Subject: Robotic lawn mower, 40,000 a year

Hello,

We build garden machines for a large tool brand, and they want a robotic lawn mower for private gardens that works without a boundary wire. They reopen the price every year and expect it to fall, so we need a machine that leaves us under 400 euros ex works and doesn't tie us to single-source special parts.

It should mow at least 250 m² on one charge. Plan on 21.6 V, an average draw of 60 W and 75 minutes of running. The owner sets the cutting height by hand, without tools or a phone, at least from 25 to 80 mm. Lawns slope up to 20 degrees. The machine stays outdoors in sun, dew and rain and gets hosed down, so IPX6, and it must meet EN 50636-2-107.

It parks in the brand's existing dock, which takes a machine up to 720 mm long and 600 mm wide. The dock's tongue enters the nose. It is 125 mm wide and 22 mm high, centred 132 mm above the ground. Its two sprung pins are 72 mm apart and 130 mm up, reach 26 mm behind the machine's foremost point and press with 5 N each. The dock runs on a 30 V, 3 A adapter and charges with at most 2 A and 25.6 V.

The brand also sells a leaf sweeper, to be added later. It hangs on two side brackets, 40 mm wide, about 250 mm apart over their outer faces and centred 184 mm above the ground, and plugs into a six-pole M16 socket.

One person must be able to carry the mower: 18 kg at most, with a handhold that takes 160 N upward or backward.

We are plastics moulders. Our largest press closes with 1,000 tonnes. Assembly is by hand, and the line can't shim or adjust anything.

Regards

---

**What 250 m² asks for**

75 minutes is 4,500 s. If a third of the path is lost to overlap and turns, I need 250 / 0.67 / 4,500 = 0.083 m² a second. I want to work at 0.3 m/s, because the machine will touch things and its energy grows with the square of speed. That asks for a swath of about 280 mm.

One disc could do it. With the same guard distance before and behind its blades, though, it takes 280 mm of length where two small discs take 157. The mower would grow from 651 to 774 mm, and the dock takes 720. So there are two discs side by side, 160 mm apart, each with three swinging blades. A blade tip runs 78.5 mm from its spindle, so the swath is 160 + 157 = 317 mm, and the skirt stands 95 mm outside the blades. A third disc would add 160 mm and break the 600 mm width.

The price: the two circles stay 3 mm apart, and grass in that strip is cut only when it leans over or on the next pass.

**Climbing on two wheels**

At 15.6 kg on 20 degrees, with a tenth of the weight as rolling drag, I need 153 × (0.34 + 0.10) = 67 N. On wheels of 120 mm radius that is 4.0 N m each. Four driven wheels would add two motors and reducers for torque that two can give, and the price aim rules them out. Two driven rear wheels also steer, and one free caster carries the nose.

A frameless 0.75 N m motor would need 5.3 times its 20 mm length to drive directly, about 107 mm in a wheel 56 mm wide. I put a 7.4:1 planetary reducer beside it in the hub: 0.75 × 7.4 × 0.9 = 5.0 N m. Its top speed of 290 degrees a second gives 0.6 m/s.

The axle is hollow, so the motor cable leaves through it. With half the mower's weight on one wheel and a factor of three for jolts, 230 N acts 59 mm outside the clamp. That is 13.6 N m on a flatted 12 mm tube of about 140 mm³, or just under 100 MPa. Even tripled by the notch where the flats end, that stays far below the 650 MPa that quenched and tempered 42CrMo4 bears before it yields. A die-cast housing carries the axle to the battery bay's wall, and a steel plate inside spreads the load over the plastic. The same housing, turned half round, serves both sides: one die instead of two.

The caster is a 92 mm ball with 20 mm of trail. Its stem may drop 10 mm when the nose leaves the ground, and a magnet in its top then leaves a Hall sensor. That is the lift switch, with no extra mechanism.

**A deck that floats and is set by hand**

Upright guides could jam when one side of a wide pan is pushed up. I hang the pan on two parallel arms, 150 mm long. A finger on the upper arm rests on a ramp under the height knob, and 40 degrees of turn give 10 mm. The ramp only sets the lowest position, so the pan can ride up over what its skids meet. A motor for this would cost money and the brief doesn't ask for one.

Two springs carry part of the deck. At 70 mm they pull 7.7 N each at a slant, which lifts 9 N of the roughly 20 N that I estimate for the deck. At the lowest setting, where the slanting arms take back part of their pull, they lift 13 N, so it still rests on the ramp. The finger presses with at most about 44 N, and the knob needs about 0.6 N m before the seals' drag. Teeth lock it every 40 degrees until it is pressed.

Each disc has its own 50 W motor on an 8 mm shaft, with no belt. The blades are hardened 420 strip, each on one screw, with two holes so that they can be turned end for end.

**Dry inside, soft outside**

The main electronics sit in a tub closed by a lid, and the battery in a bay of its own below. A 3.5 mm sponge cord in a groove 2.4 mm deep is squeezed by a third. Screws through the sealed wall have O-rings under their heads, and cables pass grommets. Tub, frame and pan are glass-filled polypropylene: it takes up hardly any water, and the same walls in aluminium would weigh 2.4 times as much.

The front shell is also the bumper. It floats on four rubber posts and gives about 6 mm; magnets on it move over Hall sensors in the lid. At 0.3 m/s the energy is 0.7 J, so a linear stop peaks at about 234 N. A faster mower would need more stroke.

A single cover of 651 × 516 mm would need about 1,200 tonnes at 35 MPa in the cavity. I split it. The front shell, 471 × 508 mm, needs at most about 850, and the rear cover is separate. Both are ASA, which stands up to sun. The polycarbonate and polypropylene outside still need UV-stabilised grades.

For finding its way, satellite positioning is good in the open and weak under trees, so I add a stereo camera. Its housing is die-cast, since the 6 W computer has to shed heat through the wall. A small wiper clears the glass.

**Bought parts and wiring**

Bearings are 608, 6000, 6001 and 6802, and most screws, clips and O-rings are catalogue sizes, so purchasing has several sources for the yearly talks. Motors and reducers are bought as sets of parts, cameras, antenna and battery complete. Large plastic pieces are injection moulded; at 40,000 a year the tools pay. Castings are machined only at seats, joint faces, seal grooves and holes.

Cutter cables hang in a loop that follows the deck. Wheel cables run through the axle housings into the tub. The stop switches and the key's reed switch form one closed line, and a broken wire brakes all four motors.

**Building and opening it**

The frame comes first, with caster, arms and ramp; then the deck with its sealed motors; then the tub, boards and wheels. The lid is built on the bench, plugged while held 130 mm above its seat, and closed. The shell snaps onto its posts. No bearing is shimmed: spacers and shoulders set them. The battery comes out downward behind six screws, a disc behind three.

**Check against the brief**

- Dock bay: met, 651 × 516 mm.
- Tongue and pins: met as drawn. The slot leaves about 6 mm each side, 3 mm above and 2 mm below, and the contacts stand 24 mm behind the nose, so the pins overlap them by 2 mm. Whether tolerances and the shell's soft posts use up these gaps has to be worked out.
- Mass: met, 15.6 kg of the 18 allowed.
- 75 minutes at 60 W: met on paper; 21.6 V × 4.5 Ah = 97 Wh, or 97 minutes with a new pack.
- 250 m²: 0.317 × 0.3 × 4,500 = 428 m² gross, about 285 after losses; to be tested.
- Cutting height: met, 20 to 90 mm. At 20 the guard rods run under 7 mm above the ground and will touch bumps; whether the deck then rides up on them has to be tested.
- 20 degrees: torque met, 5.0 against 4.0 N m; grip on wet grass takes a friction coefficient of 0.47 even with all the weight on the drive wheels, so their real share has to be worked out and the tread tested. Standing still there is missed: shorted motor phases only slow the wheels, so it may creep when parked on a slope. Before release, each drive wheel must get a brake that holds without current, which takes room in the hub, cost and some draw. It has to hold at least 153 × 0.34 / 2 × 0.12 = 3.1 N m at the wheel, or 0.42 N m at the rotor; where it fits in the hub has to be worked out.
- Handhold at 160 N: to be tested. A backward pull, shared evenly, puts 40 N on each of four screws; in an upward one the lower rail also bears on two lugs of the tub.
- Sweeper: met in size, brackets 249 mm apart at the middle of their faces, which slant with the tub's flanks, and the M16 socket. Whether the sweeper can hang on that slant, 14 degrees, has to be asked of the brand.
- IPX6: to be tested.
- EN 50636-2-107: missed in the lift sensing, the rest to be tested. The caster senses only a lifted nose; a lifted tail relies on the hand sensor in the grip and on the tilt limit. Before release, each drive wheel must also get a switch that stops the blades when it leaves the ground; its axle needs some travel for that. The axle's guide and spring, and a sealed way for the motor cable to follow, have to be worked out. The model still lacks these wheel switches and the holding brakes, and its axles are still rigidly clamped.
- Press: met by the estimate above, 850 of 1,000 tonnes. Hand assembly: met, with nothing to shim or set.
- Charger, and finding its way without a wire: to be tested.
- Single sources: missed in part. The reducers with their stepped planets and the camera's computer still need a second supplier. None is shown yet for the frameless motors, their plugs with the special stem, or the camera and receiver modules.
- 400 euros: not costed. Two drive motors, the hand-set height, shared left and right castings and standard bearings serve it.

One more weak spot: the hood over the camera ends 2.5 mm behind the glass's face. It shades the housing's roof but keeps no rain off the window; that is left to the wiper. Before release the hood must reach past the glass, clear of the wiper and the camera's view.

design.py (build123d, millimetres) builds the pieces and their assembly, and ends with product, the parts list, where each made piece names the folder of its shop programs. Its other words: bodies: what moves as one, the first standing still; joins: how the copies of a body hold; joints: a tree, each at 0 in the pose drawn; stops: copies that meet at the end of a range; loops: pins that close a linkage; couples: gears, screws, belts and cables; rolls: how it runs on the floor; springs: their two ends; cables: drawn only; order: each copy with the way it comes from, and how far; show: about six seconds of the product at work; along: threaded on before the wire is fixed; bends: pressed aside as the other moves; yearly: how many are made in a year; spec: the ratings, loads, sizes and flows of such a product; drives: what moves each axis; tools: tool points with their payload. Part 1 of 4:

FILE: design.py
"""Wire-free robotic lawn mower with two floating discs. The nose points to -x, the left side to -y; the rear axle stands over the origin."""
import math
from functools import cache

from build123d import *


WALL = 3  # housings
THIN = 2.5  # covers and trim
LEAD = 0.5  # lead-in chamfers
CORNER_R, COVER_CORNER_R, ROOT_R = WALL / 2, THIN / 2, 0.8  # inside corners of mouldings: between walls, between thin walls, at the root of a rib
BOTH = (-1, 1)  # left, right

# Thread-forming screws for plastics, by diameter: pilot hole, clearance hole, boss
PILOT = {2.2: 1.75, 2.9: 2.3, 3.5: 2.8, 4.2: 3.3, 4.8: 3.9}
CLEAR = {2.2: 2.6, 2.9: 3.4, 3.5: 4, 4.2: 4.8}
BOSS = {2.2: 5, 2.9: 6.5, 3.5: 7.5, 4.2: 9, 4.8: 8.8}


# ---------------------------------------------------------------- drawing aids

def tan(degrees):
    return math.tan(math.radians(degrees))


def polar(r, degrees, about=(0, 0)):
    return (about[0] + r * math.cos(math.radians(degrees)), about[1] + r * math.sin(math.radians(degrees)))


def sides(half):
    """A closed outline, symmetric about y = 0, from its half."""
    return [*half, *((p[0], -p[1], *p[2:]) for p in half[::-1] if p[1])]


def pairs(spots):
    """Each place on the left and on the right."""
    return [(x, s * y) for x, y in spots for s in BOTH]


def rect(x0, x1, y0, y1):
    return [(x0, y0), (x1, y0), (x1, y1), (x0, y1)]


def block(x0, x1, y0, y1, z0, z1):
    return Solid.make_box(abs(x1 - x0), abs(y1 - y0), abs(z1 - z0), Plane((min(x0, x1), min(y0, y1), min(z0, z1))))


def corners(points, r, inset):
    """The corners of an outline (x, y[, radius]) moved inward by inset: start, middle and end of each rounding, its centre and its angle."""
    if sum(a[0] * b[1] - b[0] * a[1] for a, b in zip(points, [*points[1:], points[0]])) < 0:
        points = points[::-1]
    out = []
    for k, p in enumerate(points):
        a, b, c = (Vector(q[0], q[1]) for q in (points[k - 1], p, points[(k + 1) % len(points)]))
        u, v = (b - a).normalized(), (c - b).normalized()
        n, m, turn = Vector(-u.Y, u.X), Vector(-v.Y, v.X), math.atan2(u.cross(v).Z, u.dot(v))
        radius, way, mitre = p[2] if len(p) > 2 else r, math.copysign(1, turn), (n + m) / (1 + n.dot(m))
        if radius:
            left = way * max(radius - way * inset, 0.4)
            centre = b + mitre * (inset + left)
            out.append((centre - n * left, centre - mitre.normalized() * left, centre - m * left, centre, math.degrees(turn)))
        else:
            out.append((b + mitre * inset,) * 3 + (None, 0))
    return out


def outline(points, r=0, inset=0, z=0):
    """A closed wire through the points, with rounded corners."""
    ring, up, edges = corners(points, r, inset), Vector(0, 0, z), []
    for here, there in zip(ring, [*ring[1:], ring[0]]):
        if here[4]:
            edges.append(Edge.make_three_point_arc(*(p + up for p in here[:3])))
        edges.append(Edge.make_line(here[2] + up, there[0] + up))
    return Wire(edges)


def prism(points, z0, z1, draft=0, r=0, inset=0):
    """An outline at z0, extruded to z1; it narrows by draft on the way."""
    if not draft:
        return Solid.extrude(Face(outline(points, r, inset, z0)), (0, 0, z1 - z0))
    far = inset + abs(z1 - z0) * tan(draft)
    low, high = ([[p + Vector(0, 0, z) for p in c[:3]] + list(c[3:]) for c in corners(points, r, d)] for d, z in ((inset, z0), (far, z1)))
    faces = [Face(outline(points, r, inset, z0)), Face(outline(points, r, far, z1))]
    for k, (a, b) in enumerate(zip(low, high)):
        if a[4] and (a[3] - b[3]).length < 1e-6:
            faces.append(Face.revolve(Edge.make_line(a[0], b[0]), abs(a[4]), Axis(a[3], (0, 0, a[4]))))
        elif a[4]:
            faces.append(Face.make_surface_from_curves(Edge.make_three_point_arc(*a[:3]), Edge.make_three_point_arc(*b[:3])))
        faces.append(Face(Wire.make_polygon([low[k - 1][2], a[0], b[0], high[k - 1][2]])))
    return Solid(Shell(faces))


def profile(points, y0, y1, r=0, inset=0, draft=0):
    """An outline in x and z, extruded from y0 to y1."""
    return prism(points, -y0, -y1, draft, r, inset).transform_shape(Plane.XZ.reverse_transform)


def front(points, x0, x1, r=0, inset=0, draft=0):
    """An outline in y and z, extruded from x0 to x1."""
    return prism(points, x0, x1, draft, r, inset).transform_shape(Plane.YZ.reverse_transform)


def turned(points, at=(0, 0), angle=360):
    """An outline in radius and z (r, z[, corner radius]), revolved about the upright axis through at."""
    return Solid.revolve(Plane.XZ * Face(outline(points)), angle, Axis.Z).translate((*at, 0))


def post(at, d, z0, z1, draft=0):
    """An upright round post or hole, d across at z0; it narrows by draft toward z1."""
    return rod((*at[:2], z0), (0, 0, z1 - z0), d, abs(z1 - z0), draft)


def rod(start, way, d, length, draft=0):
    plane = Plane(start, z_dir=way)
    return Solid.make_cone(d / 2, d / 2 - length * tan(draft), length, plane) if draft else Solid.make_cylinder(d / 2, length, plane)


def boss(at, screw, root, tip):
    """A screw boss that stands on z = root and ends at z = tip."""
    return post(at, BOSS[screw] + 2 * abs(tip - root) * tan(0.75), root, tip, 0.75)


def pilot(at, screw, tip, floor):
    """The cored hole for a thread-forming screw, from the boss's tip down to floor."""
    way = math.copysign(1, floor - tip)
    return post(at, PILOT[screw] + 0.1, tip - way, floor, 0.5)


def pillar(at, root, tip, grow=0):
    """A tall hollow post on a wall whose upper face is z = root: its outside, and the well that a screw goes up."""
    return post(at, 13, tip, root - 1, -1.5), post(at, 8.4 + 2 * grow, tip - THIN + grow, root - WALL - 2, -1.5)


STUD_PILOT = 11.5  # blind, so that no water passes


def stud(at, screw, root, tip, grow=0, draft=2):
    """A tall hollow post that ends in a screw boss: its outside, and the well under the boss."""
    return post(at, BOSS[screw], tip, root - 1, -draft), post(at, BOSS[screw] - 4 + 2 * grow, tip - STUD_PILOT - THIN + grow, root - WALL - 2, -draft)


def rib(a, b, root, tip, thick=2, draft=0.6):
    """A straight rib from a to b that stands on z = root."""
    n = (Vector(*b) - Vector(*a)).normalized().cross(Vector(0, 0, thick / 2))
    return prism([(p[0] + s * n.X, p[1] + s * n.Y) for p, s in ((a, 1), (b, 1), (b, -1), (a, -1))], root, tip, draft)


def round_about(solid, count, start=0, at=(0, 0)):
    return [solid.rotate(Axis((*at, 0), (0, 0, 1)), start + 360 * k / count) for k in range(count)]


def flipped(solid):
    return solid.mirror(Plane.XZ)


def twin(*solids):
    """The solids and their mirror images on the other side."""
    return [q for s in solids for q in (s, flipped(s))]


def common(first, *others):
    for other in others:
        first = first & other
        first = first[0] if isinstance(first, list) and len(first) == 1 else first
    return Compound(list(first)) if isinstance(first, list) else first


def cut(*solids):
    """Takes the solids away from the piece that is being built."""
    add(list(solids), mode=Mode.SUBTRACT)


def sharp_edges(shape, inside=True):
    """The edges at which two faces meet in a sharp inside, or outside, corner."""
    faces_at, found = {}, []
    for face in shape.faces():
        for edge in face.edges():
            faces_at.setdefault(edge, []).append(face)
    for edge, faces in faces_at.items():
        if len(faces) == 2:
            a, b = (face.normal_at(edge @ 0.5) for face in faces)
            if a.get_angle(b) > 30 and (a.cross(b).dot(edge % 0.5) < 0) == inside:
                found.append(edge)
    return found


def blend(builder, r, where=lambda p: True, inside=True):
    """Rounds the sharp corners that the last feature has left, where their middle passes the test."""
    last = set(builder.edges(Select.LAST))
    fillet([edge for edge in sharp_edges(builder.part, inside) if edge in last and where(edge @ 0.5)], r)


def between(rows, x):
    """The row at x, on smooth curves through the given rows."""
    k = min(max(sum(r[0] <= x for r in rows) - 1, 0), len(rows) - 2)

    def rate(i, j):
        a, b, c = rows[max(i - 1, 0)], rows[i], rows[min(i + 1, len(rows) - 1)]
        p, q = ((v[j] - u[j]) / (v[0] - u[0]) if u is not v else (c[j] - a[j]) / (c[0] - a[0]) for u, v in ((a, b), (b, c)))
        return 2 * p * q / (p + q) if p * q > 0 else 0
    a, b = rows[k], rows[k + 1]
    h = b[0] - a[0]
    t = (x - a[0]) / h
    return [(1 + 2 * t) * (1 - t) ** 2 * a[j] + t * (1 - t) ** 2 * h * rate(k, j) + t * t * (3 - 2 * t) * b[j] + t * t * (t - 1) * h * rate(k + 1, j) for j in range(len(a))]


def eased(points):
    return [points[0], *((a + b * 4 + c) / 6 for a, b, c in zip(points, points[1:], points[2:])), points[-1]]


# ---------------------------------------------------------------- front shell, which is also the bumper

HEM_Z, HEM_NOSE_Z, SKIRT_DRAFT, SHELL_WALL = 70, 77, 1.3, 3.2
# The skirt in plan at the hem, from the tip of the nose backward: radius and degrees of each arc, or the length of a straight
NOSE_X, SKIRT = -528, [(400, 17), (250, 20), (140, 46), (400, 6), (112, 0), (72, 60), (62, 0), (-60, -53), (37, 0)]
# Sections of the top: x; crown z; crease y, z and the fall beyond it in degrees; belt y, z and the fall there
SHELL_ROWS = [(-542, 134, 112, 100, 44, 150, 56, 55), (-524, 166, 112, 136, 42, 158, 86, 55), (-507, 189, 111, 161, 44, 156, 109, 55), (-486, 209, 111, 185, 37, 175, 126, 55),
              (-458, 229, 111, 209, 28, 209, 130, 58), (-420, 250, 111, 233, 25, 236, 132, 62), (-378, 267, 110, 252, 25, 247, 138, 65), (-320, 284, 109, 271, 28, 250, 148, 66),
              (-250, 296, 107, 285, 33, 252, 161, 65), (-206, 302, 105, 291, 42, 249, 172, 60), (-172, 304, 103, 294, 55, 230, 182, 46), (-142, 305, 101, 296, 66, 189, 194, 40),
              (-116, 306, 99, 297, 71, 148, 208, 52), (-90, 306, 98, 297, 71, 131, 212, 68), (-50, 306, 96, 297, 71, 126, 212, 70)]
SLOT = [(-444, 22, 90), (-436, 57, 18), (-380, 72, 100), (-40, 70, 0)]  # the opening round camera and spine
# The hollow under the camera's view: its outline low down and high up, and its floor in side view
DISH, DISH_MOUTH, DISH_Z = [(-500, 44, 0), (-420, 52, 0), (-385, 46, 0)], [(-520, 100, 0), (-420, 81, 0), (-385, 62, 0)], (200, 268)
DISH_FLOOR_LINE = [(-370, 221), (-460, 221, 70), (-530, 178), (-530, 150), (-370, 150)]
ARCH = [(182, 40), (178, 140), (164, 196), (138, 212)]  # the opening for the chassis: y, z
SHELL_GATE = (10, 2.6)  # width and height of a flat at the nose's hem, where the gate is trimmed
REAR_EDGE = [(-106, 212), (-56, 308)]  # x, z


def shell_section(x):
    _, crown, cy, cz, fall, by, bz, end = between(SHELL_ROWS, x)
    crease, belt = Vector(x, cy, cz), Vector(x, by, bz)
    leave, arrive = (Vector(0, math.cos(math.radians(a)), -math.sin(math.radians(a))) for a in (fall, end))
    p, q = crease + leave * (belt - crease).length * 0.36, belt - arrive * (belt - crease).length * 0.36
    roof = [Vector(x, y, crown - (crown - cz) * (y / cy) ** 2) for y in (0, 0.4 * cy, cy - 32, cy - 13, cy - 3)]
    wing = [crease * (1 - t) ** 3 + p * 3 * t * (1 - t) ** 2 + q * 3 * t * t * (1 - t) + belt * t ** 3 for t in (0.03, 0.1, 0.24, 0.42, 0.62, 0.82, 1)]
    half = roof + wing + [belt + arrive * 28, belt + arrive * 56]
    return eased([Vector(x, -v.Y, v.Z) for v in half[:0:-1]] + half)


@cache
def shell_top(inset):
    """All that lies under the shell's top, inset below its outer face."""
    wires, count = [], 34
    for k in range(count):
        x = SHELL_ROWS[0][0] + (SHELL_ROWS[-1][0] - SHELL_ROWS[0][0]) * k / (count - 1)
        here, ahead, behind = shell_section(x), shell_section(x - 2), shell_section(x + 2)
        points = []
        for i, p in enumerate(here):
            along = (here[min(i + 1, len(here) - 1)] - here[max(i - 1, 0)]).normalized()
            out = Vector(0, -along.Z, along.Y)
            points.append(p - out * inset * math.hypot(1, (behind[i] - ahead[i]).dot(out) / 4))
        foot = [points[-1], Vector(x, 300, 20), Vector(x, -300, 20), points[0]]
        wires.append(Wire([Edge.make_spline(points, parameters=list(range(len(points)))), *(Edge.make_line(a, b) for a, b in zip(foot, foot[1:]))]))
    return Solid.make_loft(wires)


def skirt_line(z, inset):
    inset += (z - HEM_Z) * tan(SKIRT_DRAFT)
    point, way, runs = Vector(NOSE_X + inset, 0, z), Vector(0, 1, 0), []
    for size, degrees in SKIRT:
        arm = Vector(-way.Y, way.X) * (size - inset)
        runs.append([point - arm + arm.rotate(Axis.Z, -degrees * k / 2) for k in range(3)] if degrees else [point, point + way * size])
        point, way = runs[-1][-1], way.rotate(Axis.Z, -degrees)
    left = [[Vector(p.X, -p.Y, z) for p in run[::-1]] for run in runs[::-1]]
    runs = [*left[:-1], [left[-1][0], runs[0][0], runs[0][-1]], *runs[1:]]
    return Wire([Edge.make_three_point_arc(*run) if len(run) == 3 else Edge.make_line(*run) for run in runs])


@cache
def skirt(inset):
    """All that lies within the skirt, inset from its outer face."""
    lines = [skirt_line(z, inset) for z in (30, 330)]
    return Solid.make_loft([Wire([*line.edges(), Edge.make_line(line @ 1, line @ 0)]) for line in lines], ruled=True)


def skirt_x(y, z, inset):
    """Where the front of the skirt lies at y and z."""
    line, low, high = skirt_line(z, inset), 0.5, 0.75
    for _ in range(24):
        low, high = ((low + high) / 2, high) if (line @ ((low + high) / 2)).Y < abs(y) else (low, (low + high) / 2)
    return (line @ low).X


def skirt_y(x, z, inset):
    """Where the right side of the skirt lies at x and z."""
    line, low, high = skirt_line(z, inset), 0.6, 0.9
    for _ in range(24):
        low, high = ((low + high) / 2, high) if (line @ ((low + high) / 2)).X < x else (low, (low + high) / 2)
    return (line @ low).Y


# Side lamps: the floor of the left recess, u running back along its lower edge and v up its slope
LAMP = Plane((-347, -177, 212), x_dir=(86, -2, 14), z_dir=Vector(86, -2, 14).cross(Vector(8, 19, 15)))
LAMP_OUTLINE = [(0, 0), (88, 0), (105, 22), (-11, 16)]
LAMP_MOUTH, LAMP_DEPTH = [(-24, -22), (100, -20), (122, 33), (-70, 23)], 14


def lamp_recess(inset):
    return Solid.make_loft([LAMP * outline(LAMP_OUTLINE, 0, -0.5 - inset * 0.6, -inset), LAMP * outline(LAMP_MOUTH, 0, -inset * 1.6, LAMP_DEPTH)], ruled=True)


def dish(inset):
    hollow = Solid.make_loft([outline(sides(line), 0, -inset * 1.2, z) for line, z in zip((DISH, DISH_MOUTH), DISH_Z)], ruled=True)
    return hollow.cut(profile(DISH_FLOOR_LINE, -120, 120, inset=inset))


@cache
def shell_body(inset):
    return common(shell_top(inset), skirt(inset)).cut(dish(inset), *twin(lamp_recess(inset)))


def under_hem():
    return profile([(-620, HEM_NOSE_Z), (-490, HEM_NOSE_Z), (-400, HEM_Z, 300), (40, HEM_Z), (40, 0), (-620, 0)], -340, 340)


def shell_arch():
    (x0, z0), (x1, z1) = REAR_EDGE
    return [front([*ARCH, *((-y, z) for y, z in ARCH[::-1])], -152, 40), profile([(x0 - 2, z0 - 4), (x1, z1), (x1 + 5, z1 + 60), (40, z1 + 60), (40, z0 - 4)], -160, 160)]


# Nose band in side view: its upper edge, then its lower edge (x, z); the middle of the nose stands higher (y, z)
BAND = [(-560, 129), (-430, 129, 150), (-236, 161), (-243, 146), (-376, 128), (-398, 90, 18), (-560, 90)]
BAND_BROW, BAND_CHIN = [(150, 120), (148, 129), (128, 140), (110, 162)], [(120, 80), (100, 97)]
BAND_THICK, BAND_GAP, RUB_THICK = 2.3, 0.15, 4.3
NOSE_SLOT, NOSE_SLOT_DEPTH = [(-71, 146), (71, 146), (68, 119), (-68, 119)], 18  # the dock's tongue enters here
NOSE_BEZEL, BEZEL_X, BEZEL_R = [(-100, 156), (100, 156), (94, 104), (-94, 104)], -531.2, 400
NOSE_SCREW, RUB_PEGS, RUB_PEG_Z = (86, 132), (146, 176, 206), 110
RUB = [(-560, 125), (-428, 125, 150), (-383, 128, 3), (-401, 94, 16), (-560, 94)]
RUB_FROM_Y, RUB_CORNER_R, RUB_EDGE_R = 131, 7, 2
TRIM, TRIM_SCREWS = [(-370, 137, 2), (-362, 131, 2), (-244, 147.3, 2), (-244, 156, 2), (-364, 141, 2)], [(-328, 139.8), (-262, 149.3)]
TRIM_Y, TRIM_THICK, TRIM_EDGE_R = 260, 3.9, 1.5
MOUNTS, MOUNT_BALL_Z, MOUNT_BOSS_Z = pairs([(-438, 130), (-208, 178)]), 177, 190  # rubber posts that the shell floats on
MOUNT_BALL_D, MOUNT_THROAT, MOUNT_BORE, MOUNT_HOLE, MOUNT_FOOT = 13, 8.8, 14, 21, 7  # each socket holds about 200 N
MAGNETS, MAGNET_Z = pairs([(-262, 90)]), 264
LAMP_WINDOW, LAMP_SCREWS = [(8, 3), (84, 3), (90, 15), (4, 14)], [(15, 8.5), (77, 8.5)]


def nose_seat():
    """Where the washers of the band's screws lie, on two ribs inside the shell."""
    return skirt_x(NOSE_SCREW[0] + 6, NOSE_SCREW[1], SHELL_WALL) + 2


def nose_window():
    return front(NOSE_SLOT, -545, -490, 9, -3.5, -0.5)


def nose_holes():
    y, z = NOSE_SCREW
    return twin(rod((skirt_x(y, z, -8), y, z), (1, 0, 0), 7.2, 18), *(rod((skirt_x(y, RUB_PEG_Z, -9), y, RUB_PEG_Z), (1, 0, 0), 4.7, 26) for y in RUB_PEGS))


def trim_holes():
    return [rod((x, TRIM_Y, z), (0, -1, 0), 6, 16) for x, z in TRIM_SCREWS]


def lamp_window():
    foot = [LAMP.from_local_coords((u, v, depth)) for (u, v), depth in zip(LAMP_WINDOW, (-SHELL_WALL, -SHELL_WALL, 0, 0))]
    return prism([(p.X, p.Y) for p in foot], 195, 255, r=1.5)


def make_shell():
    """The white shell with its lamp recesses, the opening for the spine, and bosses for its mounts and magnets."""
    with BuildPart() as shell:
        add(shell_body(0))
        cut(shell_body(SHELL_WALL))
        blend(shell, CORNER_R, lambda p: p.Z > DISH_Z[0] - 5 and p.X < -200)
        add(block(NOSE_X, NOSE_X + 2, -SHELL_GATE[0] / 2, SHELL_GATE[0] / 2, HEM_Z, HEM_NOSE_Z + SHELL_GATE[1]))
        cut(under_hem(), *shell_arch())
        cut(prism(sides(SLOT), 200, 330), *twin(lamp_window()))
        inside = shell_top(WALL / 2)
        add([common(post(p, BOSS[4.8], MOUNT_BOSS_Z, 270, -0.55), inside) for p in MOUNTS] + [common(post(p, 10, MAGNET_Z, 310, -0.6), inside) for p in MAGNETS])
        cut(*(common(pilot(p, 4.8, MOUNT_BOSS_Z, 270), shell_top(SHELL_WALL - 0.4)) for p in MOUNTS))
        cut(*(post(p, 6.1, MAGNET_Z, MAGNET_Z + 3) for p in MAGNETS), *(post(p, 5, MAGNET_Z + 2, MAGNET_Z + 19, 0.6) for p in MAGNETS))
        add(twin(*(common(prism(rect(-530, nose_seat() - 0.1, y - 1.1, y + 1.1), NOSE_SCREW[1] - 6.5, 190, -0.6), inside, skirt(WALL / 2)) for y in (NOSE_SCREW[0] - 4.2, NOSE_SCREW[0] + 4.2))))
        cut(nose_window(), *nose_holes(), *twin(*trim_holes()))
    return shell.part


def band_face():
    """What the band covers of the skirt."""
    brow, chin = (front([*line, *((-y, z) for y, z in line[::-1])], -560, -470) for line in (BAND_BROW, BAND_CHIN))
    return profile(BAND, -300, 300).fuse(brow).cut(chin).clean()


def make_nose_band():
    """The dark band round the nose, with the slot for the dock and its raised bezel."""
    y, z = NOSE_SCREW
    with BuildPart() as band:
        add(common(skirt(-BAND_THICK), band_face()))
        add(common(post((BEZEL_X + BEZEL_R, 0), 2 * BEZEL_R, HEM_Z, 170), front(NOSE_BEZEL, -510, -545, 16, -1.5, 12)))
        blend(band, ROOT_R)
        cut(skirt(-BAND_GAP))
        add(common(front(NOSE_SLOT, -540, skirt_x(0, z, NOSE_SLOT_DEPTH), 9, -3, 1.5), skirt(-1)))
        blend(band, ROOT_R)
        add(twin(common(rod((nose_seat() - 0.2, y, z), (-1, 0, 0), 6.6, 20, -0.5), skirt(-1))))
        cut(front(NOSE_SLOT, -540, -495, 9, -0.5, 1.5))
        cut(*twin(rod((nose_seat(), y, z), (-1, 0, 0), PILOT[3.5], 9.3)))
        cut(*nose_holes()[2:], *twin(*trim_holes()))
    return band.part


def rounded_off(solid, inset, r):
    """Rounds the rim of the face that lies so far from the skirt."""
    under = skirt(inset + 0.5)
    edges = [e for face in solid.faces() if not any(under.is_inside(v.center()) for v in face.vertices()) for e in face.edges()]
    return solid.fillet(r, [e for e in edges if sum(map(e.is_same, edges)) == 1])


def make_rub_strip(side):
    """A soft pad on the corner; its pegs go through band and shell and hook behind."""
    pad = common(skirt(-BAND_THICK - RUB_THICK), profile(RUB, RUB_FROM_Y, 300)).cut(skirt(-BAND_THICK))
    pad = pad.fillet(RUB_CORNER_R, pad.faces().sort_by(Axis.Y)[0].edges().sort_by(SortBy.LENGTH)[:2])
    with BuildPart() as strip:
        add(rounded_off(pad, -BAND_THICK - RUB_THICK, RUB_EDGE_R))
        for y in RUB_PEGS:
            behind = skirt_x(y + 2.7, RUB_PEG_Z, SHELL_WALL) + 0.1
            add(common(rod((behind + 5, y, RUB_PEG_Z), (-1, 0, 0), 4.9, 30), skirt(-BAND_THICK - 2)))
            add(rod((behind, y, RUB_PEG_Z), (1, 0, 0), 5.34, 5.5, 10))
        if side < 0:
            mirror(about=Plane.XZ, mode=Mode.REPLACE)
    return strip.part


def trim_seat(x, z):
    return skirt_y(x - 3.5, z + 3.5, SHELL_WALL) - 0.25


def make_trim(side):
    """The yellow strip; its two bosses also hold the tail of the nose band."""
    bar = common(profile(TRIM, 246, TRIM_Y, inset=-0.3, draft=1), skirt(-BAND_THICK - TRIM_THICK)).cut(skirt(-BAND_THICK))
    with BuildPart() as trim:
        add(rounded_off(bar, -BAND_THICK - TRIM_THICK, TRIM_EDGE_R))
        add([rod((x, trim_seat(x, z) + 0.4, z), (0, 1, 0), 5.5, 7, -1) for x, z in TRIM_SCREWS])
        cut(*(rod((x, trim_seat(x, z), z), (0, 1, 0), PILOT[2.9] + 0.1, 7.2, 0.6) for x, z in TRIM_SCREWS))
        if side < 0:
            mirror(about=Plane.XZ, mode=Mode.REPLACE)
    return trim.part


def make_lamp_lens(side):
    """The smoked lens, bedded in sealant on the floor of its recess; the lamp board is screwed to its two bosses."""
    with BuildPart() as lens:
        add(prism(LAMP_OUTLINE, 0, 2, 3, 1.5, 0.2))
        add(prism(LAMP_OUTLINE, 2, 3, 30, 4.5, 3))
        add([post(p, 5, 0, -SHELL_WALL, 1) for p in LAMP_SCREWS])
        cut(*(post(p, PILOT[2.2], -SHELL_WALL, 2) for p in LAMP_SCREWS))
        if side > 0:
            mirror(about=Plane.XZ, mode=Mode.REPLACE)
    return lens.part


def make_shell_mount():
    """A rubber post that bends in a collision: a socket for the ball stud above, and below a barb for the frame, which a plug locks."""
    ball, top, bore, neck, throat = MOUNT_BALL_Z - FRAME_Z, MOUNT_BOSS_Z - FRAME_Z - 3, MOUNT_BORE / 2, MOUNT_HOLE / 2, MOUNT_THROAT / 2
    folds = [(13 if k % 2 else 10.5, 6 + 5 * k, 1.5) for k in range(7)]
    with BuildPart() as mount:
        add(turned([(bore, -MOUNT_FOOT), (neck - 1, -MOUNT_FOOT), (neck + 2, -WALL - 1), (neck + 2, -WALL), (neck, -WALL), (neck, 0), (15, 0), (15, 3), *folds, (12.5, ball - 5, 2), (12.5, top, 2),
                    (throat + 1.5, top), (throat, top - 2), (throat, ball), (MOUNT_BALL_D / 2 + 0.05, ball), (bore, 3)]))
        cut(Solid.make_sphere(MOUNT_BALL_D / 2, Plane((0, 0, ball))))
    return mount.part


# ---------------------------------------------------------------- sealed body: chassis tub, lid, rear cover, grip

AXLE_Z = 120
PLAN = sides([(-440, 54, 22), (-395, 78, 60), (-295, 120, 60), (-98, 120, 60), (105, 70, 20)])  # the tub's outside at z = PLAN_Z
PLAN_Z, TUB_DRAFT, LIP = 250, 2, 3
SEAM_Z, SEAM_KINK_X, SEAM_RISE, RIM_HIGH = 200, -181, 0.16, 1.6
SEAL_CORD, SEAL_GROOVE = 3.5, (3.6, 2.4)  # a sponge cord, squeezed by a third in a groove so wide and deep
FLOOR_Z, NOSE_FLOOR_Z, CHANNEL_Z, TUNNEL_Z = 150, 163, 175, 208  # the floor; over the caster's stem; over the cutter motors; over the lift arms
FLOOR = [(-470, 300), (-470, NOSE_FLOOR_Z), (-412, NOSE_FLOOR_Z, 2), (-408, FLOOR_Z, 6), (-296, FLOOR_Z, 6), (-290, CHANNEL_Z, 4), (-194, CHANNEL_Z, 4), (-188, FLOOR_Z, 6), (78, FLOOR_Z, 10), (140, 210), (140, 300)]
TUNNEL = sides([(-254, 56), (-222, 56), (-204, 81), (-63, 81)])
BAY, BAY_Z, BAY_DRAFT = rect(-60, 50, -79, 79), 98, 0.6
POCKET, POCKET_Z = rect(-41, 31, -58, 58), 180  # for the pack, and beside it its lead and plug
BAY_SCREWS = [(x, y) for x in (-50, 40) for y in (-64, 0, 64)]
GRIP_POCKET, GRIP_POCKET_Z = rect(56, 140, -47, 47), 232
GRIP_SCREWS = [(s * 52.8, 231) for s in BOTH]  # y, z: from inside, at the ends of the grip's upper rail
RAIL_SCREWS = pairs([(110.5, 52.8)])  # from below, through its lower rail
LUG_Z, LUG_WIDE, LUG_DRAFT = (188.5, 201.5), 8, 1  # they go into two lugs of the tub that reach into the rail
HAND_SENSOR, HAND_SCREWS, HAND_Z = rect(86, 97, -22, 22), pairs([(91.5, 26)]), GRIP_POCKET_Z + WALL + 4  # it feels a hand in the grip through the pocket's roof
EARS, EAR_Z = pairs([(-412, 76), (-338, 108), (-262, 126), (-192, 126)]), SEAM_Z + RIM_HIGH
LID_PEGS, LID_PEG = (EARS[0], EARS[7]), (7, 1.2)  # two ears locate the lid
LID_STUDS, LID_STUD_Z, TAIL_SCREWS = pairs([(-135, 99), (-68, 92)]), 232, pairs([(80, 28)])
FRAME_SCREWS = pairs([(-385, 50), (-318, 88), (-112, 100)])
TOWERS = pairs([(-73, 31)])  # two more go through the tunnel's roof into posts beside the lift arms' lugs, so that the deck's weight can't twist the frame
AXLE_SCREWS = [(s * 32, z) for s in BOTH for z in (109, 138)]  # x, z
FLANGE_SEAL, FLANGE_SEAL_SEAT = (6, 1.5), 1.2
BREATHER = (80, 0)  # a membrane in the roof of the hand's pocket evens out the pressure and lets the buzzer be heard
POST_AT, POST_SCREWS = (-12, 184), [(8.8, -24), (-9.6, 20)]  # x and z of a sweeper post; along and up the flank from there
POST_BOSS = 11  # blind bosses stand so far out of the flank
KNOB, CASTER = (-97, 0), (-424, 0)
HALL_HOLES = [(-14, 0), (14, 0)]
LIFT_SCREWS, LIFT_BOARD_Z = [(CASTER[0], u) for u, _ in HALL_HOLES], 170.5  # a Hall board over the caster's stem
DRIVER, DRIVER_Z, DRIVER_SCREWS = rect(-225, -115, -75, 75), 218.5, pairs([(-219, 44), (-121, 69)])
DRIVER_REST = (-130, -20)  # a peg backs the board where its fuse is pushed in
MAIN, MAIN_Z, MAIN_SCREWS = rect(-50, 40, -26, 56), 193, [(x, y) for x in (-36, 26) for y in (-21, 51)]
RADIO, RADIO_Z, RADIO_SCREWS = rect(-372, -312, -24, 24), 163, [(-366, 18), (-318, -18)]
CUTTER_GROMMETS, CHARGE_GROMMETS, BATTERY_HOLE = pairs([(-170, 99)]), pairs([(-392, 30)]), (-20, -42)
THICK_LEAD, THIN_LEAD = 4.5, 2.5  # the cables that pass the housing's walls
LEAD_HOLE = {THICK_LEAD: 14, THIN_LEAD: 10}  # each passes the smaller plug of its lead, and the grommet on the lead then shuts it
INLET, INLET_SCREWS = rect(-9.3, 9.3, -5.6, 5.6), [(BATTERY_HOLE[0] + s * 12.5, BATTERY_HOLE[1]) for s in BOTH]  # an XT60I panel connector
SHAFT_SEAL, SHAFT_SEAL_SEAT = (8, 14, 4), 13.8  # lip seals where the height shaft passes tub and lid


def seam_z(x):
    return SEAM_Z + SEAM_RISE * max(0, x - SEAM_KINK_X)


def under_seam(above=0):
    return profile([(-600, SEAM_Z + above), (SEAM_KINK_X, SEAM_Z + above), (250, seam_z(250) + above), (250, 0), (-600, 0)], -300, 300)


def flank(inset):
    return prism(PLAN, PLAN_Z + 30, 90, TUB_DRAFT, inset=inset - 30 * tan(TUB_DRAFT))


def flank_y(x, z, inset=0):
    (x0, y0, _), (x1, y1, _) = PLAN[3:5]
    slope = (y1 - y0) / (x1 - x0)
    return y0 + slope * (x - x0) - (inset + (PLAN_Z - z) * tan(TUB_DRAFT)) * math.hypot(1, slope)


def tail_x(z, inset=0):
    return PLAN[4][0] - inset - (PLAN_Z - z) * tan(TUB_DRAFT)


def bay_y(z, inset=0):
    return BAY[2][1] - inset - (FLOOR_Z + 10 - z) * tan(BAY_DRAFT)


def rim(low, high, outer, inner):
    """A band along the seam, between two heights over it and two insets from the flank."""
    return common(flank(outer), under_seam(high)).cut(under_seam(low), flank(inner))


def pocket_from_below(points, top, draft, r, inset):
    foot = 90 - inset
    pocket = prism(points, foot, top + inset, draft, r, -inset - (FLOOR_Z - foot) * tan(draft))
    return pocket.fillet(CORNER_R + inset, pocket.edges().group_by(Axis.Z)[-1])


@cache
def tub_body(inset):
    upper = common(flank(inset), profile(FLOOR, -200, 200, inset=inset))
    bay = prism(BAY, FLOOR_Z + 10, BAY_Z + inset, BAY_DRAFT, 9, inset)
    pockets = ((TUNNEL, TUNNEL_Z, 1.5, 8), (GRIP_POCKET, GRIP_POCKET_Z, 1.5, 10), (POCKET, POCKET_Z, 0.8, 5))
    return upper.cut(*(pocket_from_below(*p, inset) for p in pockets[:2])).fuse(bay).cut(pocket_from_below(*pockets[2], inset)).clean()


def axle_holes():
    """For the cable's grommet, and for the screws, each with the seat of its O-ring."""
    screws = [rod((x, bay_y(z) + 4, z), (0, -1, 0), 5.6, 9).fuse(rod((x, bay_y(z) - FLANGE_SEAL_SEAT, z), (0, 1, 0), 9.5, 6)) for x, z in AXLE_SCREWS]
    return [*screws, rod((0, bay_y(AXLE_Z) + 4, AXLE_Z), (0, -1, 0), LEAD_HOLE[THICK_LEAD], 9)]


def post_plane(side):
    x, z = POST_AT
    here, behind, above = (Vector(a, side * flank_y(a, b), b) for a, b in ((x, z), (x + 1, z), (x, z + 1)))
    return Plane(here, x_dir=(here - behind) * side, z_dir=(here - behind).cross(above - here) * side)


def post_tips(side=1):
    """Where the bosses of a sweeper post end; they stand along y, as the mould's slide draws."""
    return [post_plane(side).from_local_coords((side * u, v, POST_BOSS)) for u, v in POST_SCREWS]


def grip_holes():
    return [rod((tail_x(z) + 4, y, z), (-1, 0, 0), CLEAR[3.5], 9) for y, z in GRIP_SCREWS]


def lug_holes():
    """For the screw, and one that cores out the lug's root."""
    low, high = LUG_Z
    return [hole for x, y in RAIL_SCREWS for hole in (pilot((x, y), 3.5, low, high - 2), post((x - 5.2, y), 3.8, low - 1, high - 2, 0.6))]


def make_chassis():
    """The tub: battery bay over the axle, a tunnel for the lift arms, a pocket for the hand at the tail."""
    floor, roof = FLOOR_Z + WALL, TUNNEL_Z + WALL
    boards = ((DRIVER_SCREWS, roof, DRIVER_Z), (MAIN_SCREWS, POCKET_Z + WALL, MAIN_Z), (RADIO_SCREWS, floor, RADIO_Z))
    with BuildPart() as tub:
        add(common(tub_body(0), under_seam().fuse(block(-400, 90, -110, 110, 190, 215).cut(flank(-20).cut(flank(6))))))
        blend(tub, CORNER_R, lambda p: abs(p.Z - FLOOR_Z) < 1)
        add(rim(-WALL, RIM_HIGH, -LIP, WALL + 1))
        blend(tub, CORNER_R, lambda p: abs(p.Z - seam_z(p.X) + WALL) < 0.1)
        add([post(p, 13, EAR_Z, EAR_Z - WALL) for p in EARS] + [post(p, 8, SEAM_Z - 1, SEAM_Z - 13, 1) for p in EARS])
        add([post(p, LID_PEG[0], EAR_Z, EAR_Z + LID_PEG[1], 15) for p in LID_PEGS])
        add([front(rect(y - LUG_WIDE / 2, y + LUG_WIDE / 2, *LUG_Z), x - 10, x + LUG_WIDE / 2, 1, -10 * tan(LUG_DRAFT), LUG_DRAFT) for x, y in RAIL_SCREWS])
        cut(tub_body(WALL))
        blend(tub, CORNER_R, lambda p: p.Z < seam_z(p.X) - 5)
        add([rib((x, -w), (x, w), floor - 1, floor + 9) for x, w in ((-378, 79.5), (-303, 111.5))] + [rib((POCKET[0][0] - 1, 4), (POCKET[1][0] + 1, 4), POCKET_Z + 1, 150, 2.6)])
        blend(tub, ROOT_R)
        cut(rim(RIM_HIGH - SEAL_GROOVE[1], RIM_HIGH + 2, -SEAL_GROOVE[0] / 2, SEAL_GROOVE[0] / 2))
        add(twin(*(rod(p, (0, -1, 0), BOSS[4.2], POST_BOSS + 1.8, -0.75) for p in post_tips())) + [boss(p, 2.2, NOSE_FLOOR_Z + WALL - 1, LIFT_BOARD_Z) for p in LIFT_SCREWS])
        add([boss(p, 4.2, BAY_Z + 1, BAY_Z + 15) for p in BAY_SCREWS] + [boss(p, 2.9, POCKET_Z + 1, POCKET_Z + 10) for p in INLET_SCREWS] + [stud(p, 4.2, floor, LID_STUD_Z)[0] for p in LID_STUDS])
        add([boss(p, 2.9, root - 1, z) for spots, root, z in boards for p in spots] + [boss(p, 2.2, GRIP_POCKET_Z + WALL - 1, HAND_Z) for p in HAND_SCREWS])
        add([post(KNOB, 20, roof - 1, roof + SHAFT_SEAL[2], 1), post(DRIVER_REST, 4, roof - 1, DRIVER_Z, 1)])
        cut(*(pilot(p, 2.9, z, root - 1.5) for spots, root, z in boards for p in spots))
        cut(*(stud(p, 4.2, floor, LID_STUD_Z)[1] for p in LID_STUDS), *(pilot(p, 4.2, LID_STUD_Z, LID_STUD_Z - STUD_PILOT) for p in LID_STUDS))
        cut(*(pilot(p, 4.2, BAY_Z, BAY_Z + 12.5) for p in BAY_SCREWS), *(pilot(p, 4.2, EAR_Z + LID_PEG[1], SEAM_Z - 14) for p in EARS))
        cut(*(pilot(p, 2.2, z, z - 5.5) for spots, z in ((LIFT_SCREWS, LIFT_BOARD_Z), (HAND_SCREWS, HAND_Z)) for p in spots), *twin(*(rod(p, (0, -1, 0), PILOT[4.2] + 0.1, POST_BOSS + 0.5, 0.5) for p in post_tips())))
        cut(*(post(p, CLEAR[4.2], FLOOR_Z - 1, floor + 1) for p in FRAME_SCREWS), *(post(p, CLEAR[4.2], GRIP_POCKET_Z - 1, GRIP_POCKET_Z + 4) for p in TAIL_SCREWS))
        cut(*(post(p, CLEAR[4.2], TUNNEL_Z - 1, roof + 1) for p in TOWERS))
        cut(post(BREATHER, 10, GRIP_POCKET_Z - 1, GRIP_POCKET_Z + 4))
        cut(post(KNOB, 8.3, TUNNEL_Z - 1, roof + 6), post(KNOB, SHAFT_SEAL_SEAT, roof, roof + 6))
        cut(*(post(p, LEAD_HOLE[lead], FLOOR_Z - 1, floor + 1) for spots, lead in ((CUTTER_GROMMETS, THICK_LEAD), (CHARGE_GROMMETS, THIN_LEAD)) for p in spots))
        cut(prism(INLET, POCKET_Z - 1, POCKET_Z + 11, -0.6, 1, -0.2).translate((*BATTERY_HOLE, 0)), *(pilot(p, 2.9, POCKET_Z, POCKET_Z + 7.5) for p in INLET_SCREWS))
        cut(*twin(*axle_holes()), *grip_holes(), *lug_holes())
    return tub.part


def make_housing_seal():
    with BuildPart() as seal:
        add(rim(RIM_HIGH - SEAL_GROOVE[1], RIM_HIGH - SEAL_GROOVE[1] + SEAL_CORD, -SEAL_CORD / 2, SEAL_CORD / 2))
    return seal.part


ROOF_Z, PLATFORM_Z, LID_DRAFT = 258, 234, 12
ROOF = [(-452, 150), (-452, 190), (-427, PLATFORM_Z, 12), (-293, PLATFORM_Z, 0.5), (-291, ROOF_Z, 6), (150, ROOF_Z), (150, 150)]
# Hollow posts on the lid: (x, y), the face they stand on, their top
SPINE_POSTS = [(p, ROOF_Z, z) for spot, z in (((-268, 36), 288), ((-134, 38), 294)) for p in pairs([spot])]
COVER_POSTS = [(p, ROOF_Z, z) for spot, z in (((-22, 28), 288), ((66, 48), 274)) for p in pairs([spot])]
HOOD_POSTS = [(p, PLATFORM_Z, 284.5) for p in pairs([(-384, 38)])]
VISION_STUDS, VISION_STUD_Z = pairs([(-326, 37)]), 293
KNOB_SEAT_Z = 288
PORT, PORT_Z = (-9, 56), 297  # the sweeper's socket
ANTENNA, ANTENNA_SCREWS, ANTENNA_Z = (32, 0), [(32, -35), (32, 35)], 266
CAMERA_SCREWS, CAMERA_Z = pairs([(-397, 25)]), 254
SERVO_SCREWS, SERVO_Z = [(-408, 13), (-408, -25)], 243
HALL_BOARDS, HALL_Z = pairs([(MAGNETS[0][0], 88)]), 248
HALL_SCREWS = [(x + u, y) for u, _ in HALL_HOLES for x, y in HALL_BOARDS]
STOP_AT, KEYPAD_Z = (-185, 0), 289.4
STOP_SWITCHES = pairs([(STOP_AT[0] + 3, 20)])  # one under each side of the stop button, so that it trips wherever it is pressed
STOP_FEET = pairs([(STOP_AT[0] + 3, 30.5)])  # the button lands here, and the lid backs the keypad board
# Where cables pass the lid's grommets
LID_HOLES = {"left lamp": ((-222, -86), ROOF_Z, THIN_LEAD), "right lamp": ((-222, 86), ROOF_Z, THIN_LEAD), "antenna": ((8, 0), ROOF_Z, THIN_LEAD),
             "camera": ((-352, 0), PLATFORM_Z, THICK_LEAD), "keys": ((-160, 0), ROOF_Z, THICK_LEAD), "sweeper": (PORT, ROOF_Z, THICK_LEAD)}
LID_FLANGE = RIM_HIGH + WALL


@cache
def lid_body(inset):
    hood = common(prism(PLAN, SEAM_Z - 10, ROOF_Z + 5, LID_DRAFT, inset=inset + 1.5), profile(ROOF, -200, 200, inset=inset))
    wells = [prism(rect(x - 7, x + 7, y - math.copysign(7, y), y * 1.5), LID_STUD_Z + WALL - inset, ROOF_Z + 9, -3, 6, -inset) for x, y in LID_STUDS]
    return hood.cut(*wells)


def knob_seat(grow=0):
    roof, mouth = KNOB_SEAT_Z - WALL + grow, KNOB_SEAT_Z - WALL - SHAFT_SEAL[2] + grow
    return post(KNOB, 21, KNOB_SEAT_Z, ROOF_Z - 1, -3), post(KNOB, 16 + 2 * grow, mouth, ROOF_Z - 5, -3).fuse(post(KNOB, SHAFT_SEAL_SEAT + 2 * grow, roof, mouth - 1))


def lid_posts(grow=0):
    return [pillar(*p, grow) for p in SPINE_POSTS + COVER_POSTS + HOOD_POSTS] + [stud(p, 3.5, PLATFORM_Z, VISION_STUD_Z, grow) for p in VISION_STUDS] + [knob_seat(grow)]

def make_lid():
    """The upper housing: it closes the tub, and carries camera, spine, antenna and rear cover."""
    upright = ((ANTENNA_SCREWS, 2.9, ROOF_Z, ANTENNA_Z), (CAMERA_SCREWS, 2.9, PLATFORM_Z, CAMERA_Z), (SERVO_SCREWS, 2.2, PLATFORM_Z, SERVO_Z))
    with BuildPart() as lid:
        add(lid_body(0))
        cut(under_seam(RIM_HIGH))
        add(common(flank(-LIP), under_seam(LID_FLANGE)).cut(under_seam(RIM_HIGH)))
        blend(lid, CORNER_R)
        add([post(p, 13, EAR_Z, EAR_Z + WALL) for p in EARS])
        cut(lid_body(WALL))
        blend(lid, CORNER_R)
        add([outside for outside, _ in lid_posts()])
        blend(lid, ROOT_R)
        add([boss(p, screw, root - 1, z) for spots, screw, root, z in upright for p in spots])
        add([boss(p, 2.2, ROOF_Z - 2, HALL_Z) for p in HALL_SCREWS] + [boss(p, 4.2, ROOF_Z - 2, GRIP_POCKET_Z + WALL) for p in TAIL_SCREWS])
        add([rib((x - u, y - v), (x + u, y + v), ROOF_Z - 1, KEYPAD_Z - 0.2, 2.4) for x, y in STOP_FEET for u, v in ((4.5, 0), (0, 4.5))])
        cut(*(well for _, well in lid_posts()))
        cut(*(pilot(p, screw, z, max(root - 1, z - 14)) for spots, screw, root, z in upright for p in spots))
        cut(*(pilot(p, 2.2, HALL_Z, ROOF_Z - 3) for p in HALL_SCREWS), *(pilot(p, 4.2, GRIP_POCKET_Z + WALL, ROOF_Z - 4) for p in TAIL_SCREWS))
        cut(*(post(p, CLEAR[3.5], z - 4, z + 1) for p, _, z in SPINE_POSTS + COVER_POSTS + HOOD_POSTS), *(pilot(p, 3.5, VISION_STUD_Z, VISION_STUD_Z - STUD_PILOT) for p in VISION_STUDS))
        cut(*(post(p, CLEAR[4.2], EAR_Z - 1, EAR_Z + 4) for p in EARS), *(post(p, CLEAR[4.2], LID_STUD_Z - 1, LID_STUD_Z + 4) for p in LID_STUDS))
        cut(post(KNOB, 8.3, KNOB_SEAT_Z - 4, KNOB_SEAT_Z + 1), *(post(p, LEAD_HOLE[lead], z - 4, z + 1) for p, z, lead in LID_HOLES.values()))
        cut(*(post(p, LID_PEG[0] + 0.3, EAR_Z, EAR_Z + LID_PEG[1], 15) for p in LID_PEGS))
    return lid.part


CROWN_R, CROWN = 620, (-54, 0, 303.5)  # the rear cover's top is part of a sphere
COVER_SIDE = [(-92, 129, 210), (108, 82, 242), (-38, 93, 296)]
COVER_BEVEL = [(-92, 129, 210), (-38, 93, 296), (-104, 127.5, 211)]
COVER_REAR = [((111.5, 0, 242), (1, 0, 0.08)), ((108, 0, 270), (1, 0, 0.75))]
COVER_FRONT = [(-103, 206), (-46, 304)]
COVER_DROP = 4  # it hangs so far over the seam
COVER_DIMPLES = pairs([(5, 46), (78, 50)])


@cache
def cover_body(inset):
    facets = [(Vector(p), Vector(n).normalized()) for p, n in COVER_REAR]
    for a, b, c in ([Vector(p) for p in three] for three in (COVER_SIDE, COVER_BEVEL)):
        n = (b - a).cross(c - a).normalized()
        n = n * math.copysign(1, n.Y)
        facets += [(a, n), (Vector(a.X, -a.Y, a.Z), Vector(n.X, -n.Y, n.Z))]
    dome = Solid.make_sphere(CROWN_R - inset, Plane((CROWN[0], 0, CROWN[2] - CROWN_R), x_dir=(0, 0, -1), z_dir=(0, 1, 0)))
    solid = common(block(-130, 140, -160, 160, 190, 320), dome)
    for p, n in facets:
        solid = solid.split(Plane(p - n * inset, z_dir=n), Keep.BOTTOM)
    ridges = [e for e in solid.edges() if e.center().Z > 191 and e.center().X > -129]
    return solid.fillet(6 - inset, ridges).cut(post(PORT, 27 + 2 * inset, PORT_Z - inset, 320, -20))


def crown_z(at):
    return CROWN[2] - CROWN_R + math.sqrt(CROWN_R ** 2 - math.dist(at, CROWN[:2]) ** 2)


def cover_opening():
    (x0, z0), (x1, z1) = COVER_FRONT
    return [under_seam(-COVER_DROP), profile([(x0, z0), (x1, z1), (x1, 340), (-200, 340), (-200, 180), (x0, 180)], -200, 200)]


def make_rear_cover():
    """The satellite antenna lies under it."""
    with BuildPart() as cover:
        add(cover_body(0))
        cut(cover_body(THIN), *cover_opening())
        add([common(post(p, BOSS[3.5], z, 320, -0.75), cover_body(THIN / 2)) for p, _, z in COVER_POSTS])
        cut(*(pilot(p, 3.5, z, z + 10) for p, _, z in COVER_POSTS), post(PORT, 16.3, PORT_Z - 4, PORT_Z + 1))
        cut(*(post(p, 3, crown_z(p) - 0.6, crown_z(p) + 1, -10) for p in COVER_DIMPLES if math.dist(p, PORT) > 20))
    return cover.part


GRIP_X, GRIP_FRONT_X = 120, 99
GRIP_OUTSIDE = sides([(174, 64), (182, 69), (236, 70), (256, 52)])  # z, half width
GRIP_SIDE = [(80, 160), (91, 160), (GRIP_X, 189, 14), (GRIP_X, 270), (80, 270)]
GRIP_OPENING = sides([(207, 42), (227, 45), (237, 38)])


def grip_ring(inset):
    """The frame round the hand's opening."""
    outside, opening = ([(y, z) for z, y in line] for line in (GRIP_OUTSIDE, GRIP_OPENING))
    frame = common(front(outside, 90, 125, 7, inset - 0.6, 2.5), profile(GRIP_SIDE, -90, 90, inset=inset))
    return frame.cut(front(opening, 80, 130, 5, -inset + 0.4, -1))


def grip_room():
    """What the tub and the hem of the rear cover take up."""
    ahead = profile([(60, 150), (GRIP_FRONT_X, 150), (GRIP_FRONT_X, 240), (112.5, 241.6), (112.5, 275), (60, 275)], -90, 90)
    return ahead.fuse(common(flank(0), block(70, 130, -85, 85, 150, 260)))


def rail_holes():
    seat = LUG_Z[0] - THIN
    return [post(p, 7.6, seat, 165, -1).fuse(post(p, CLEAR[3.5], seat - 1, LUG_Z[0] + 0.5)) for p in RAIL_SCREWS]


def make_grip():
    """Two seats in its hollow lower rail bear on the tub's lugs."""
    with BuildPart() as grip:
        add(grip_ring(0))
        cut(grip_ring(THIN))
        blend(grip, COVER_CORNER_R, lambda p: p.X > 91)
        add([common(front(rect(y - 6, y + 6, 165, LUG_Z[0]), x + 10, x - 12, 0, -10 * tan(LUG_DRAFT), LUG_DRAFT), grip_ring(THIN / 2)) for x, y in RAIL_SCREWS])
        cut(grip_room(), *rail_holes())
        add([rod((GRIP_X - 1, y, z), (-1, 0, 0), 8, 20, 0.75).cut(grip_room()) for y, z in GRIP_SCREWS])
        cut(*(rod((tail_x(z) - 1, y, z), (1, 0, 0), PILOT[3.5] + 0.1, 12, 0.5) for y, z in GRIP_SCREWS))
    return grip.part


POST, POST_HIGH, POST_BACK = [(20, -37), (20, 31), (-20, 37), (-20, -37)], 29, 2.5  # the sweeper hangs on these
POST_COLUMNS, POST_ROWS = ((-17.4, -1), (1, 17.4)), ((-34.4, -14), (-12, 8), (10, None))


def post_cells():
    """Two columns of three pockets, each with the tip of the boss that stands in it, if any; the upper ones follow the sloping top."""
    cells = [[(u0, v0), (u1, v0), (u1, v1 or 31.4 - 0.15 * u1), (u0, v1 or 31.4 - 0.15 * u0)] for u0, u1 in POST_COLUMNS for v0, v1 in POST_ROWS]
    return [(cell, next((tip for (u, v), tip in zip(POST_SCREWS, post_tips()) if cell[0][0] < u < cell[2][0] and cell[0][1] < v < cell[2][1]), None)) for cell in cells]


def beyond(y):
    """All that lies further out than y, as the right post sees it."""
    return Location(post_plane(1)).inverse() * block(-80, 60, y, 200, 120, 250)


def post_hollows(grow=0):
    """In the post's back, for the tub's bosses."""
    return [prism(cell, 0, POST_HIGH, 0.6, 2, -0.15 - grow).cut(beyond(tip.Y + grow)) for cell, tip in post_cells() if tip]


def make_sweeper_post(side):
    """Drawn standing on the tub's flank; its screws are driven from outside."""
    with BuildPart() as bracket:
        add(prism(POST, 0, POST_HIGH, 0.8, 5, -0.4))
        for cell, tip in post_cells():
            pocket = prism(cell, POST_HIGH, POST_BACK, 0.6, 2)
            cut(common(pocket, beyond(tip.Y + POST_BACK)) if tip else pocket)
        cut(*post_hollows())
        fillet(sharp_edges(bracket.part), COVER_CORNER_R)
        cut(*(post((u + 0.3, v), 5.2, POST_BOSS - 2, POST_BOSS + 5, -1) for u, v in POST_SCREWS))
        if side < 0:
            mirror(about=Plane.YZ, mode=Mode.REPLACE)
    return bracket.part


BAY_COVER_Z, BAY_GASKET, BAY_GASKET_THICK = BAY_Z - 1.6, (0.8, 5), 2.4
BAY_FINS = (-54, -27, 0, 27, 54)
BATTERY = (-40, 30, 6, 57, 97, 178)  # six 21700 cells


def bay_dish(inset):
    return prism(rect(-43, 33, -63, 63), BAY_COVER_Z - WALL + 2 * inset, 86 + inset, 35, 16, inset * 0.5)


def make_battery_cover():
    under = BAY_COVER_Z - WALL
    with BuildPart() as cover:
        add(prism(BAY, under, BAY_COVER_Z, r=9, inset=0.3))
        add(bay_dish(0))
        blend(cover, CORNER_R)
        add([profile([(-44, under + 1), (-24, 75, 20), (14, 75, 20), (34, under + 1)], y - 1.5, y + 1.5).cut(*skid_draft(y)) for y in BAY_FINS])
        blend(cover, ROOT_R, lambda p: p.Z < 87 and abs(p.Y) < BAY_FINS[-1] and abs(p.X) < 20)
        cut(bay_dish(WALL))
        blend(cover, CORNER_R, lambda p: p.Z > 88)
        add([rib((-32, y), (22, y), 88, BATTERY[4]) for y in (-44, -16, 16, 44)])
        blend(cover, ROOT_R, lambda p: p.Z > 88)
        add([post(p, 8, BAY_COVER_Z, BAY_Z) for p in BAY_SCREWS])
        cut(*(post(p, CLEAR[4.2], under - 1, BAY_Z + 1) for p in BAY_SCREWS))
    return cover.part


def skid_draft(y):
    return [front([(y + s * 1.5, 96), (y + s * 0.9, 70), (y + s * 4, 70), (y + s * 4, 96)], -60, 60) for s in BOTH]


def make_battery_gasket():
    """Closed-cell foam, with an eye round each of the cover's screws."""
    with BuildPart() as gasket:
        add(prism(BAY, 0, BAY_GASKET_THICK, r=9, inset=BAY_GASKET[0]))
        cut(prism(BAY, -1, 3, r=9, inset=BAY_GASKET[1]))
        add([post(p, 14.6, 0, BAY_GASKET_THICK) for p in BAY_SCREWS])
        cut(*(post(p, 8.2, -1, 3) for p in BAY_SCREWS))
    return gasket.part


# ---------------------------------------------------------------- spine: keys, stop button, rain sensor, height knob

SPINE = sides([(-292, 55, 4), (-60, 55, 27)])
SPINE_TOP = [(-292, 303), (-60, 313)]  # x, z
PLINTH, PLINTH_TOP = sides([(-292, 64, 4), (-44, 64, 6)]), [(-300, 264), (-175, 289, 300), (-36, 293)]
PANEL, PANEL_Z = sides([(-254, 22, 5), (-238, 40, 5), (-180, 47, 8), (-144, 28, 6)]), 304
DIAL_D, DIAL_Z = 68, 312
RAIN, RAIN_Z, RAIN_PINS = rect(-281, -264, -12, 12), 301.5, pairs([(-273, 5)])
KEYS, KEY_SIZE, KEY_TOP = [(-235, y) for y in (-25.5, -8.5, 8.5, 25.5)], 13, 306.5
KEYPAD_BOARD, KEYPAD_SCREWS = rect(-256, -146, -44, 44), pairs([(-250, 25), (-212, 39), (-150, 39)])
BOARD = 1.6
STOP = sides([(-217, 16), (-182, 38), (-155, 24)])
STOP_TOP, STOP_TRAVEL, STOP_GAP, STOP_GUIDE_Z, STOP_CURB_Z = 319, 2, 0.4, 298, 306.5
SWITCH_HIGH, SWITCH_GAP, MAT_THICK = 4.3, 0.3, 1  # 6 x 6 tactile switches under the silicone mat
MAT_Z, DOME_Z = KEYPAD_Z + BOARD + MAT_THICK, KEYPAD_Z + BOARD + SWITCH_HIGH + SWITCH_GAP
PLUNGER_Z = DOME_Z + 7  # the stop switches open after 1 mm, and these soft plungers take up the rest of the travel
DRAINS = (-200, -120)  # notches in the spine's foot
SECURITY_KEY, SECURITY_KEY_Z = rect(-217, -203, -9.5, 9.5), (296, 318.5)
KEY_AT, KEEPER = ((SECURITY_KEY[0][0] + SECURITY_KEY[1][0]) / 2, 0), (3.2, 7, 0.5)  # the key's magnet clings to a steel washer
KEY_GROOVE = (5, 0.8)  # at each end of the key's socket: wide, and clear of the key
LOCK_TEETH, KNOB_PRESS, LOCK_Z = 9, 4, 304
KNOB_D, KNOB_NECK_D, KNOB_Z, KNOB_FLUTES = 49, 41, (318, 329), 40
KNOB_SCREWS = [(0, -13.5), (0, 13.5)]
SHAFT_D, SHAFT_FLATS, SHAFT_TOP = 8, (-2.5, 3), 314  # two unequal flats at each end, so that knob and cam fit one way only
MM_PER_DEGREE = 0.25  # of cutting height, at the knob


def under_line(line, inset):
    return profile([*line, (line[-1][0], 200), (line[0][0], 200)], -100, 100, inset=inset)


def stop_outline():
    """The stop button in plan, with the notch in which the security key stands."""
    x0, x1, y = SECURITY_KEY[0][0], SECURITY_KEY[1][0] + 3.5, SECURITY_KEY[2][1] + 3.5
    return sides([(x1, y, 0), (x0, y, 0), (x0 + 1.5, y + 5, 0), *((*p, 7) for p in STOP[1:3])])


@cache
def spine_body(inset):
    (x0, z0), (x1, z1) = SPINE_TOP
    slope = (z1 - z0) / (x1 - x0)
    upper, lower = ([(x, y, max(r, inset + 4)) for x, y, r in plan] for plan in (SPINE, PLINTH))
    tower = common(prism(upper, ROOF_Z - 5, 325, 2, inset=inset - 0.2), under_line([(x0 - 20, z0 - 20 * slope), (x1 + 20, z1 + 20 * slope)], inset))
    plinth = common(prism(lower, ROOF_Z - 5, 300, 2, inset=inset + 0.3), under_line([(-320, 260), *PLINTH_TOP[1:-1], (-20, 293.5)], inset))
    if inset:
        tower, plinth = (solid.fillet(COVER_CORNER_R, [e for e in sharp_edges(solid, False) if e.center().Z > ROOF_Z]) for solid in (tower, plinth))
    else:
        tower = tower.chamfer(1.3, None, tower.faces().sort_by(Axis.Z)[-1].edges())
    body = tower.fuse(plinth).cut(prism(PANEL, PANEL_Z - inset, 320, -8, inset=-inset), post(KNOB, DIAL_D + 2 * inset, DIAL_Z - inset, 320, -8), prism(RAIN, RAIN_Z - inset, 320, -10, 3, -inset))
    return body.fuse(post(KNOB, DIAL_D - 1.2 - 2 * inset, DIAL_Z - inset, 306 - inset, -8)).clean()


def key_shape(k, z0, z1, inset=0):
    x, y = KEYS[k]
    half = KEY_SIZE / 2
    return post((x, y), KEY_SIZE - 2 * inset, z0, z1) if k == 1 else prism(rect(x - half, x + half, y - half, y + half), z0, z1, r=2, inset=inset)


def lock_teeth(gap, z0, z1):
    tooth = prism(rect(KNOB_NECK_D / 2 - 1, 28.5 + 6 * gap, -1.7 - gap, 1.7 + gap), z0, z1, 2)
    return round_about(tooth, LOCK_TEETH)


def key_socket(inset):
    return prism(SECURITY_KEY, PANEL_Z + 1, SECURITY_KEY_Z[0] - inset, 0.5, 2, -0.25 - inset)


def key_grooves():
    """They clear the scar of the key's gate, whichever way round it goes in."""
    half, deep = KEY_GROOVE[0] / 2, SECURITY_KEY[2][1] + KEY_GROOVE[1]
    return prism(rect(KEY_AT[0] - half, KEY_AT[0] + half, -deep, deep), SECURITY_KEY_Z[0], PANEL_Z + 1, -0.5, 0.6)


def stop_opening():
    return prism(stop_outline(), STOP_GUIDE_Z, STOP_CURB_Z, 0.5, inset=-STOP_GAP)


def spine_drains():
    return [profile([(x - 6, ROOF_Z - 1), (x + 6, ROOF_Z - 1), (x + 5, ROOF_Z + 3), (x - 5, ROOF_Z + 3)], 56 * s, 70 * s) for x in DRAINS for s in BOTH]
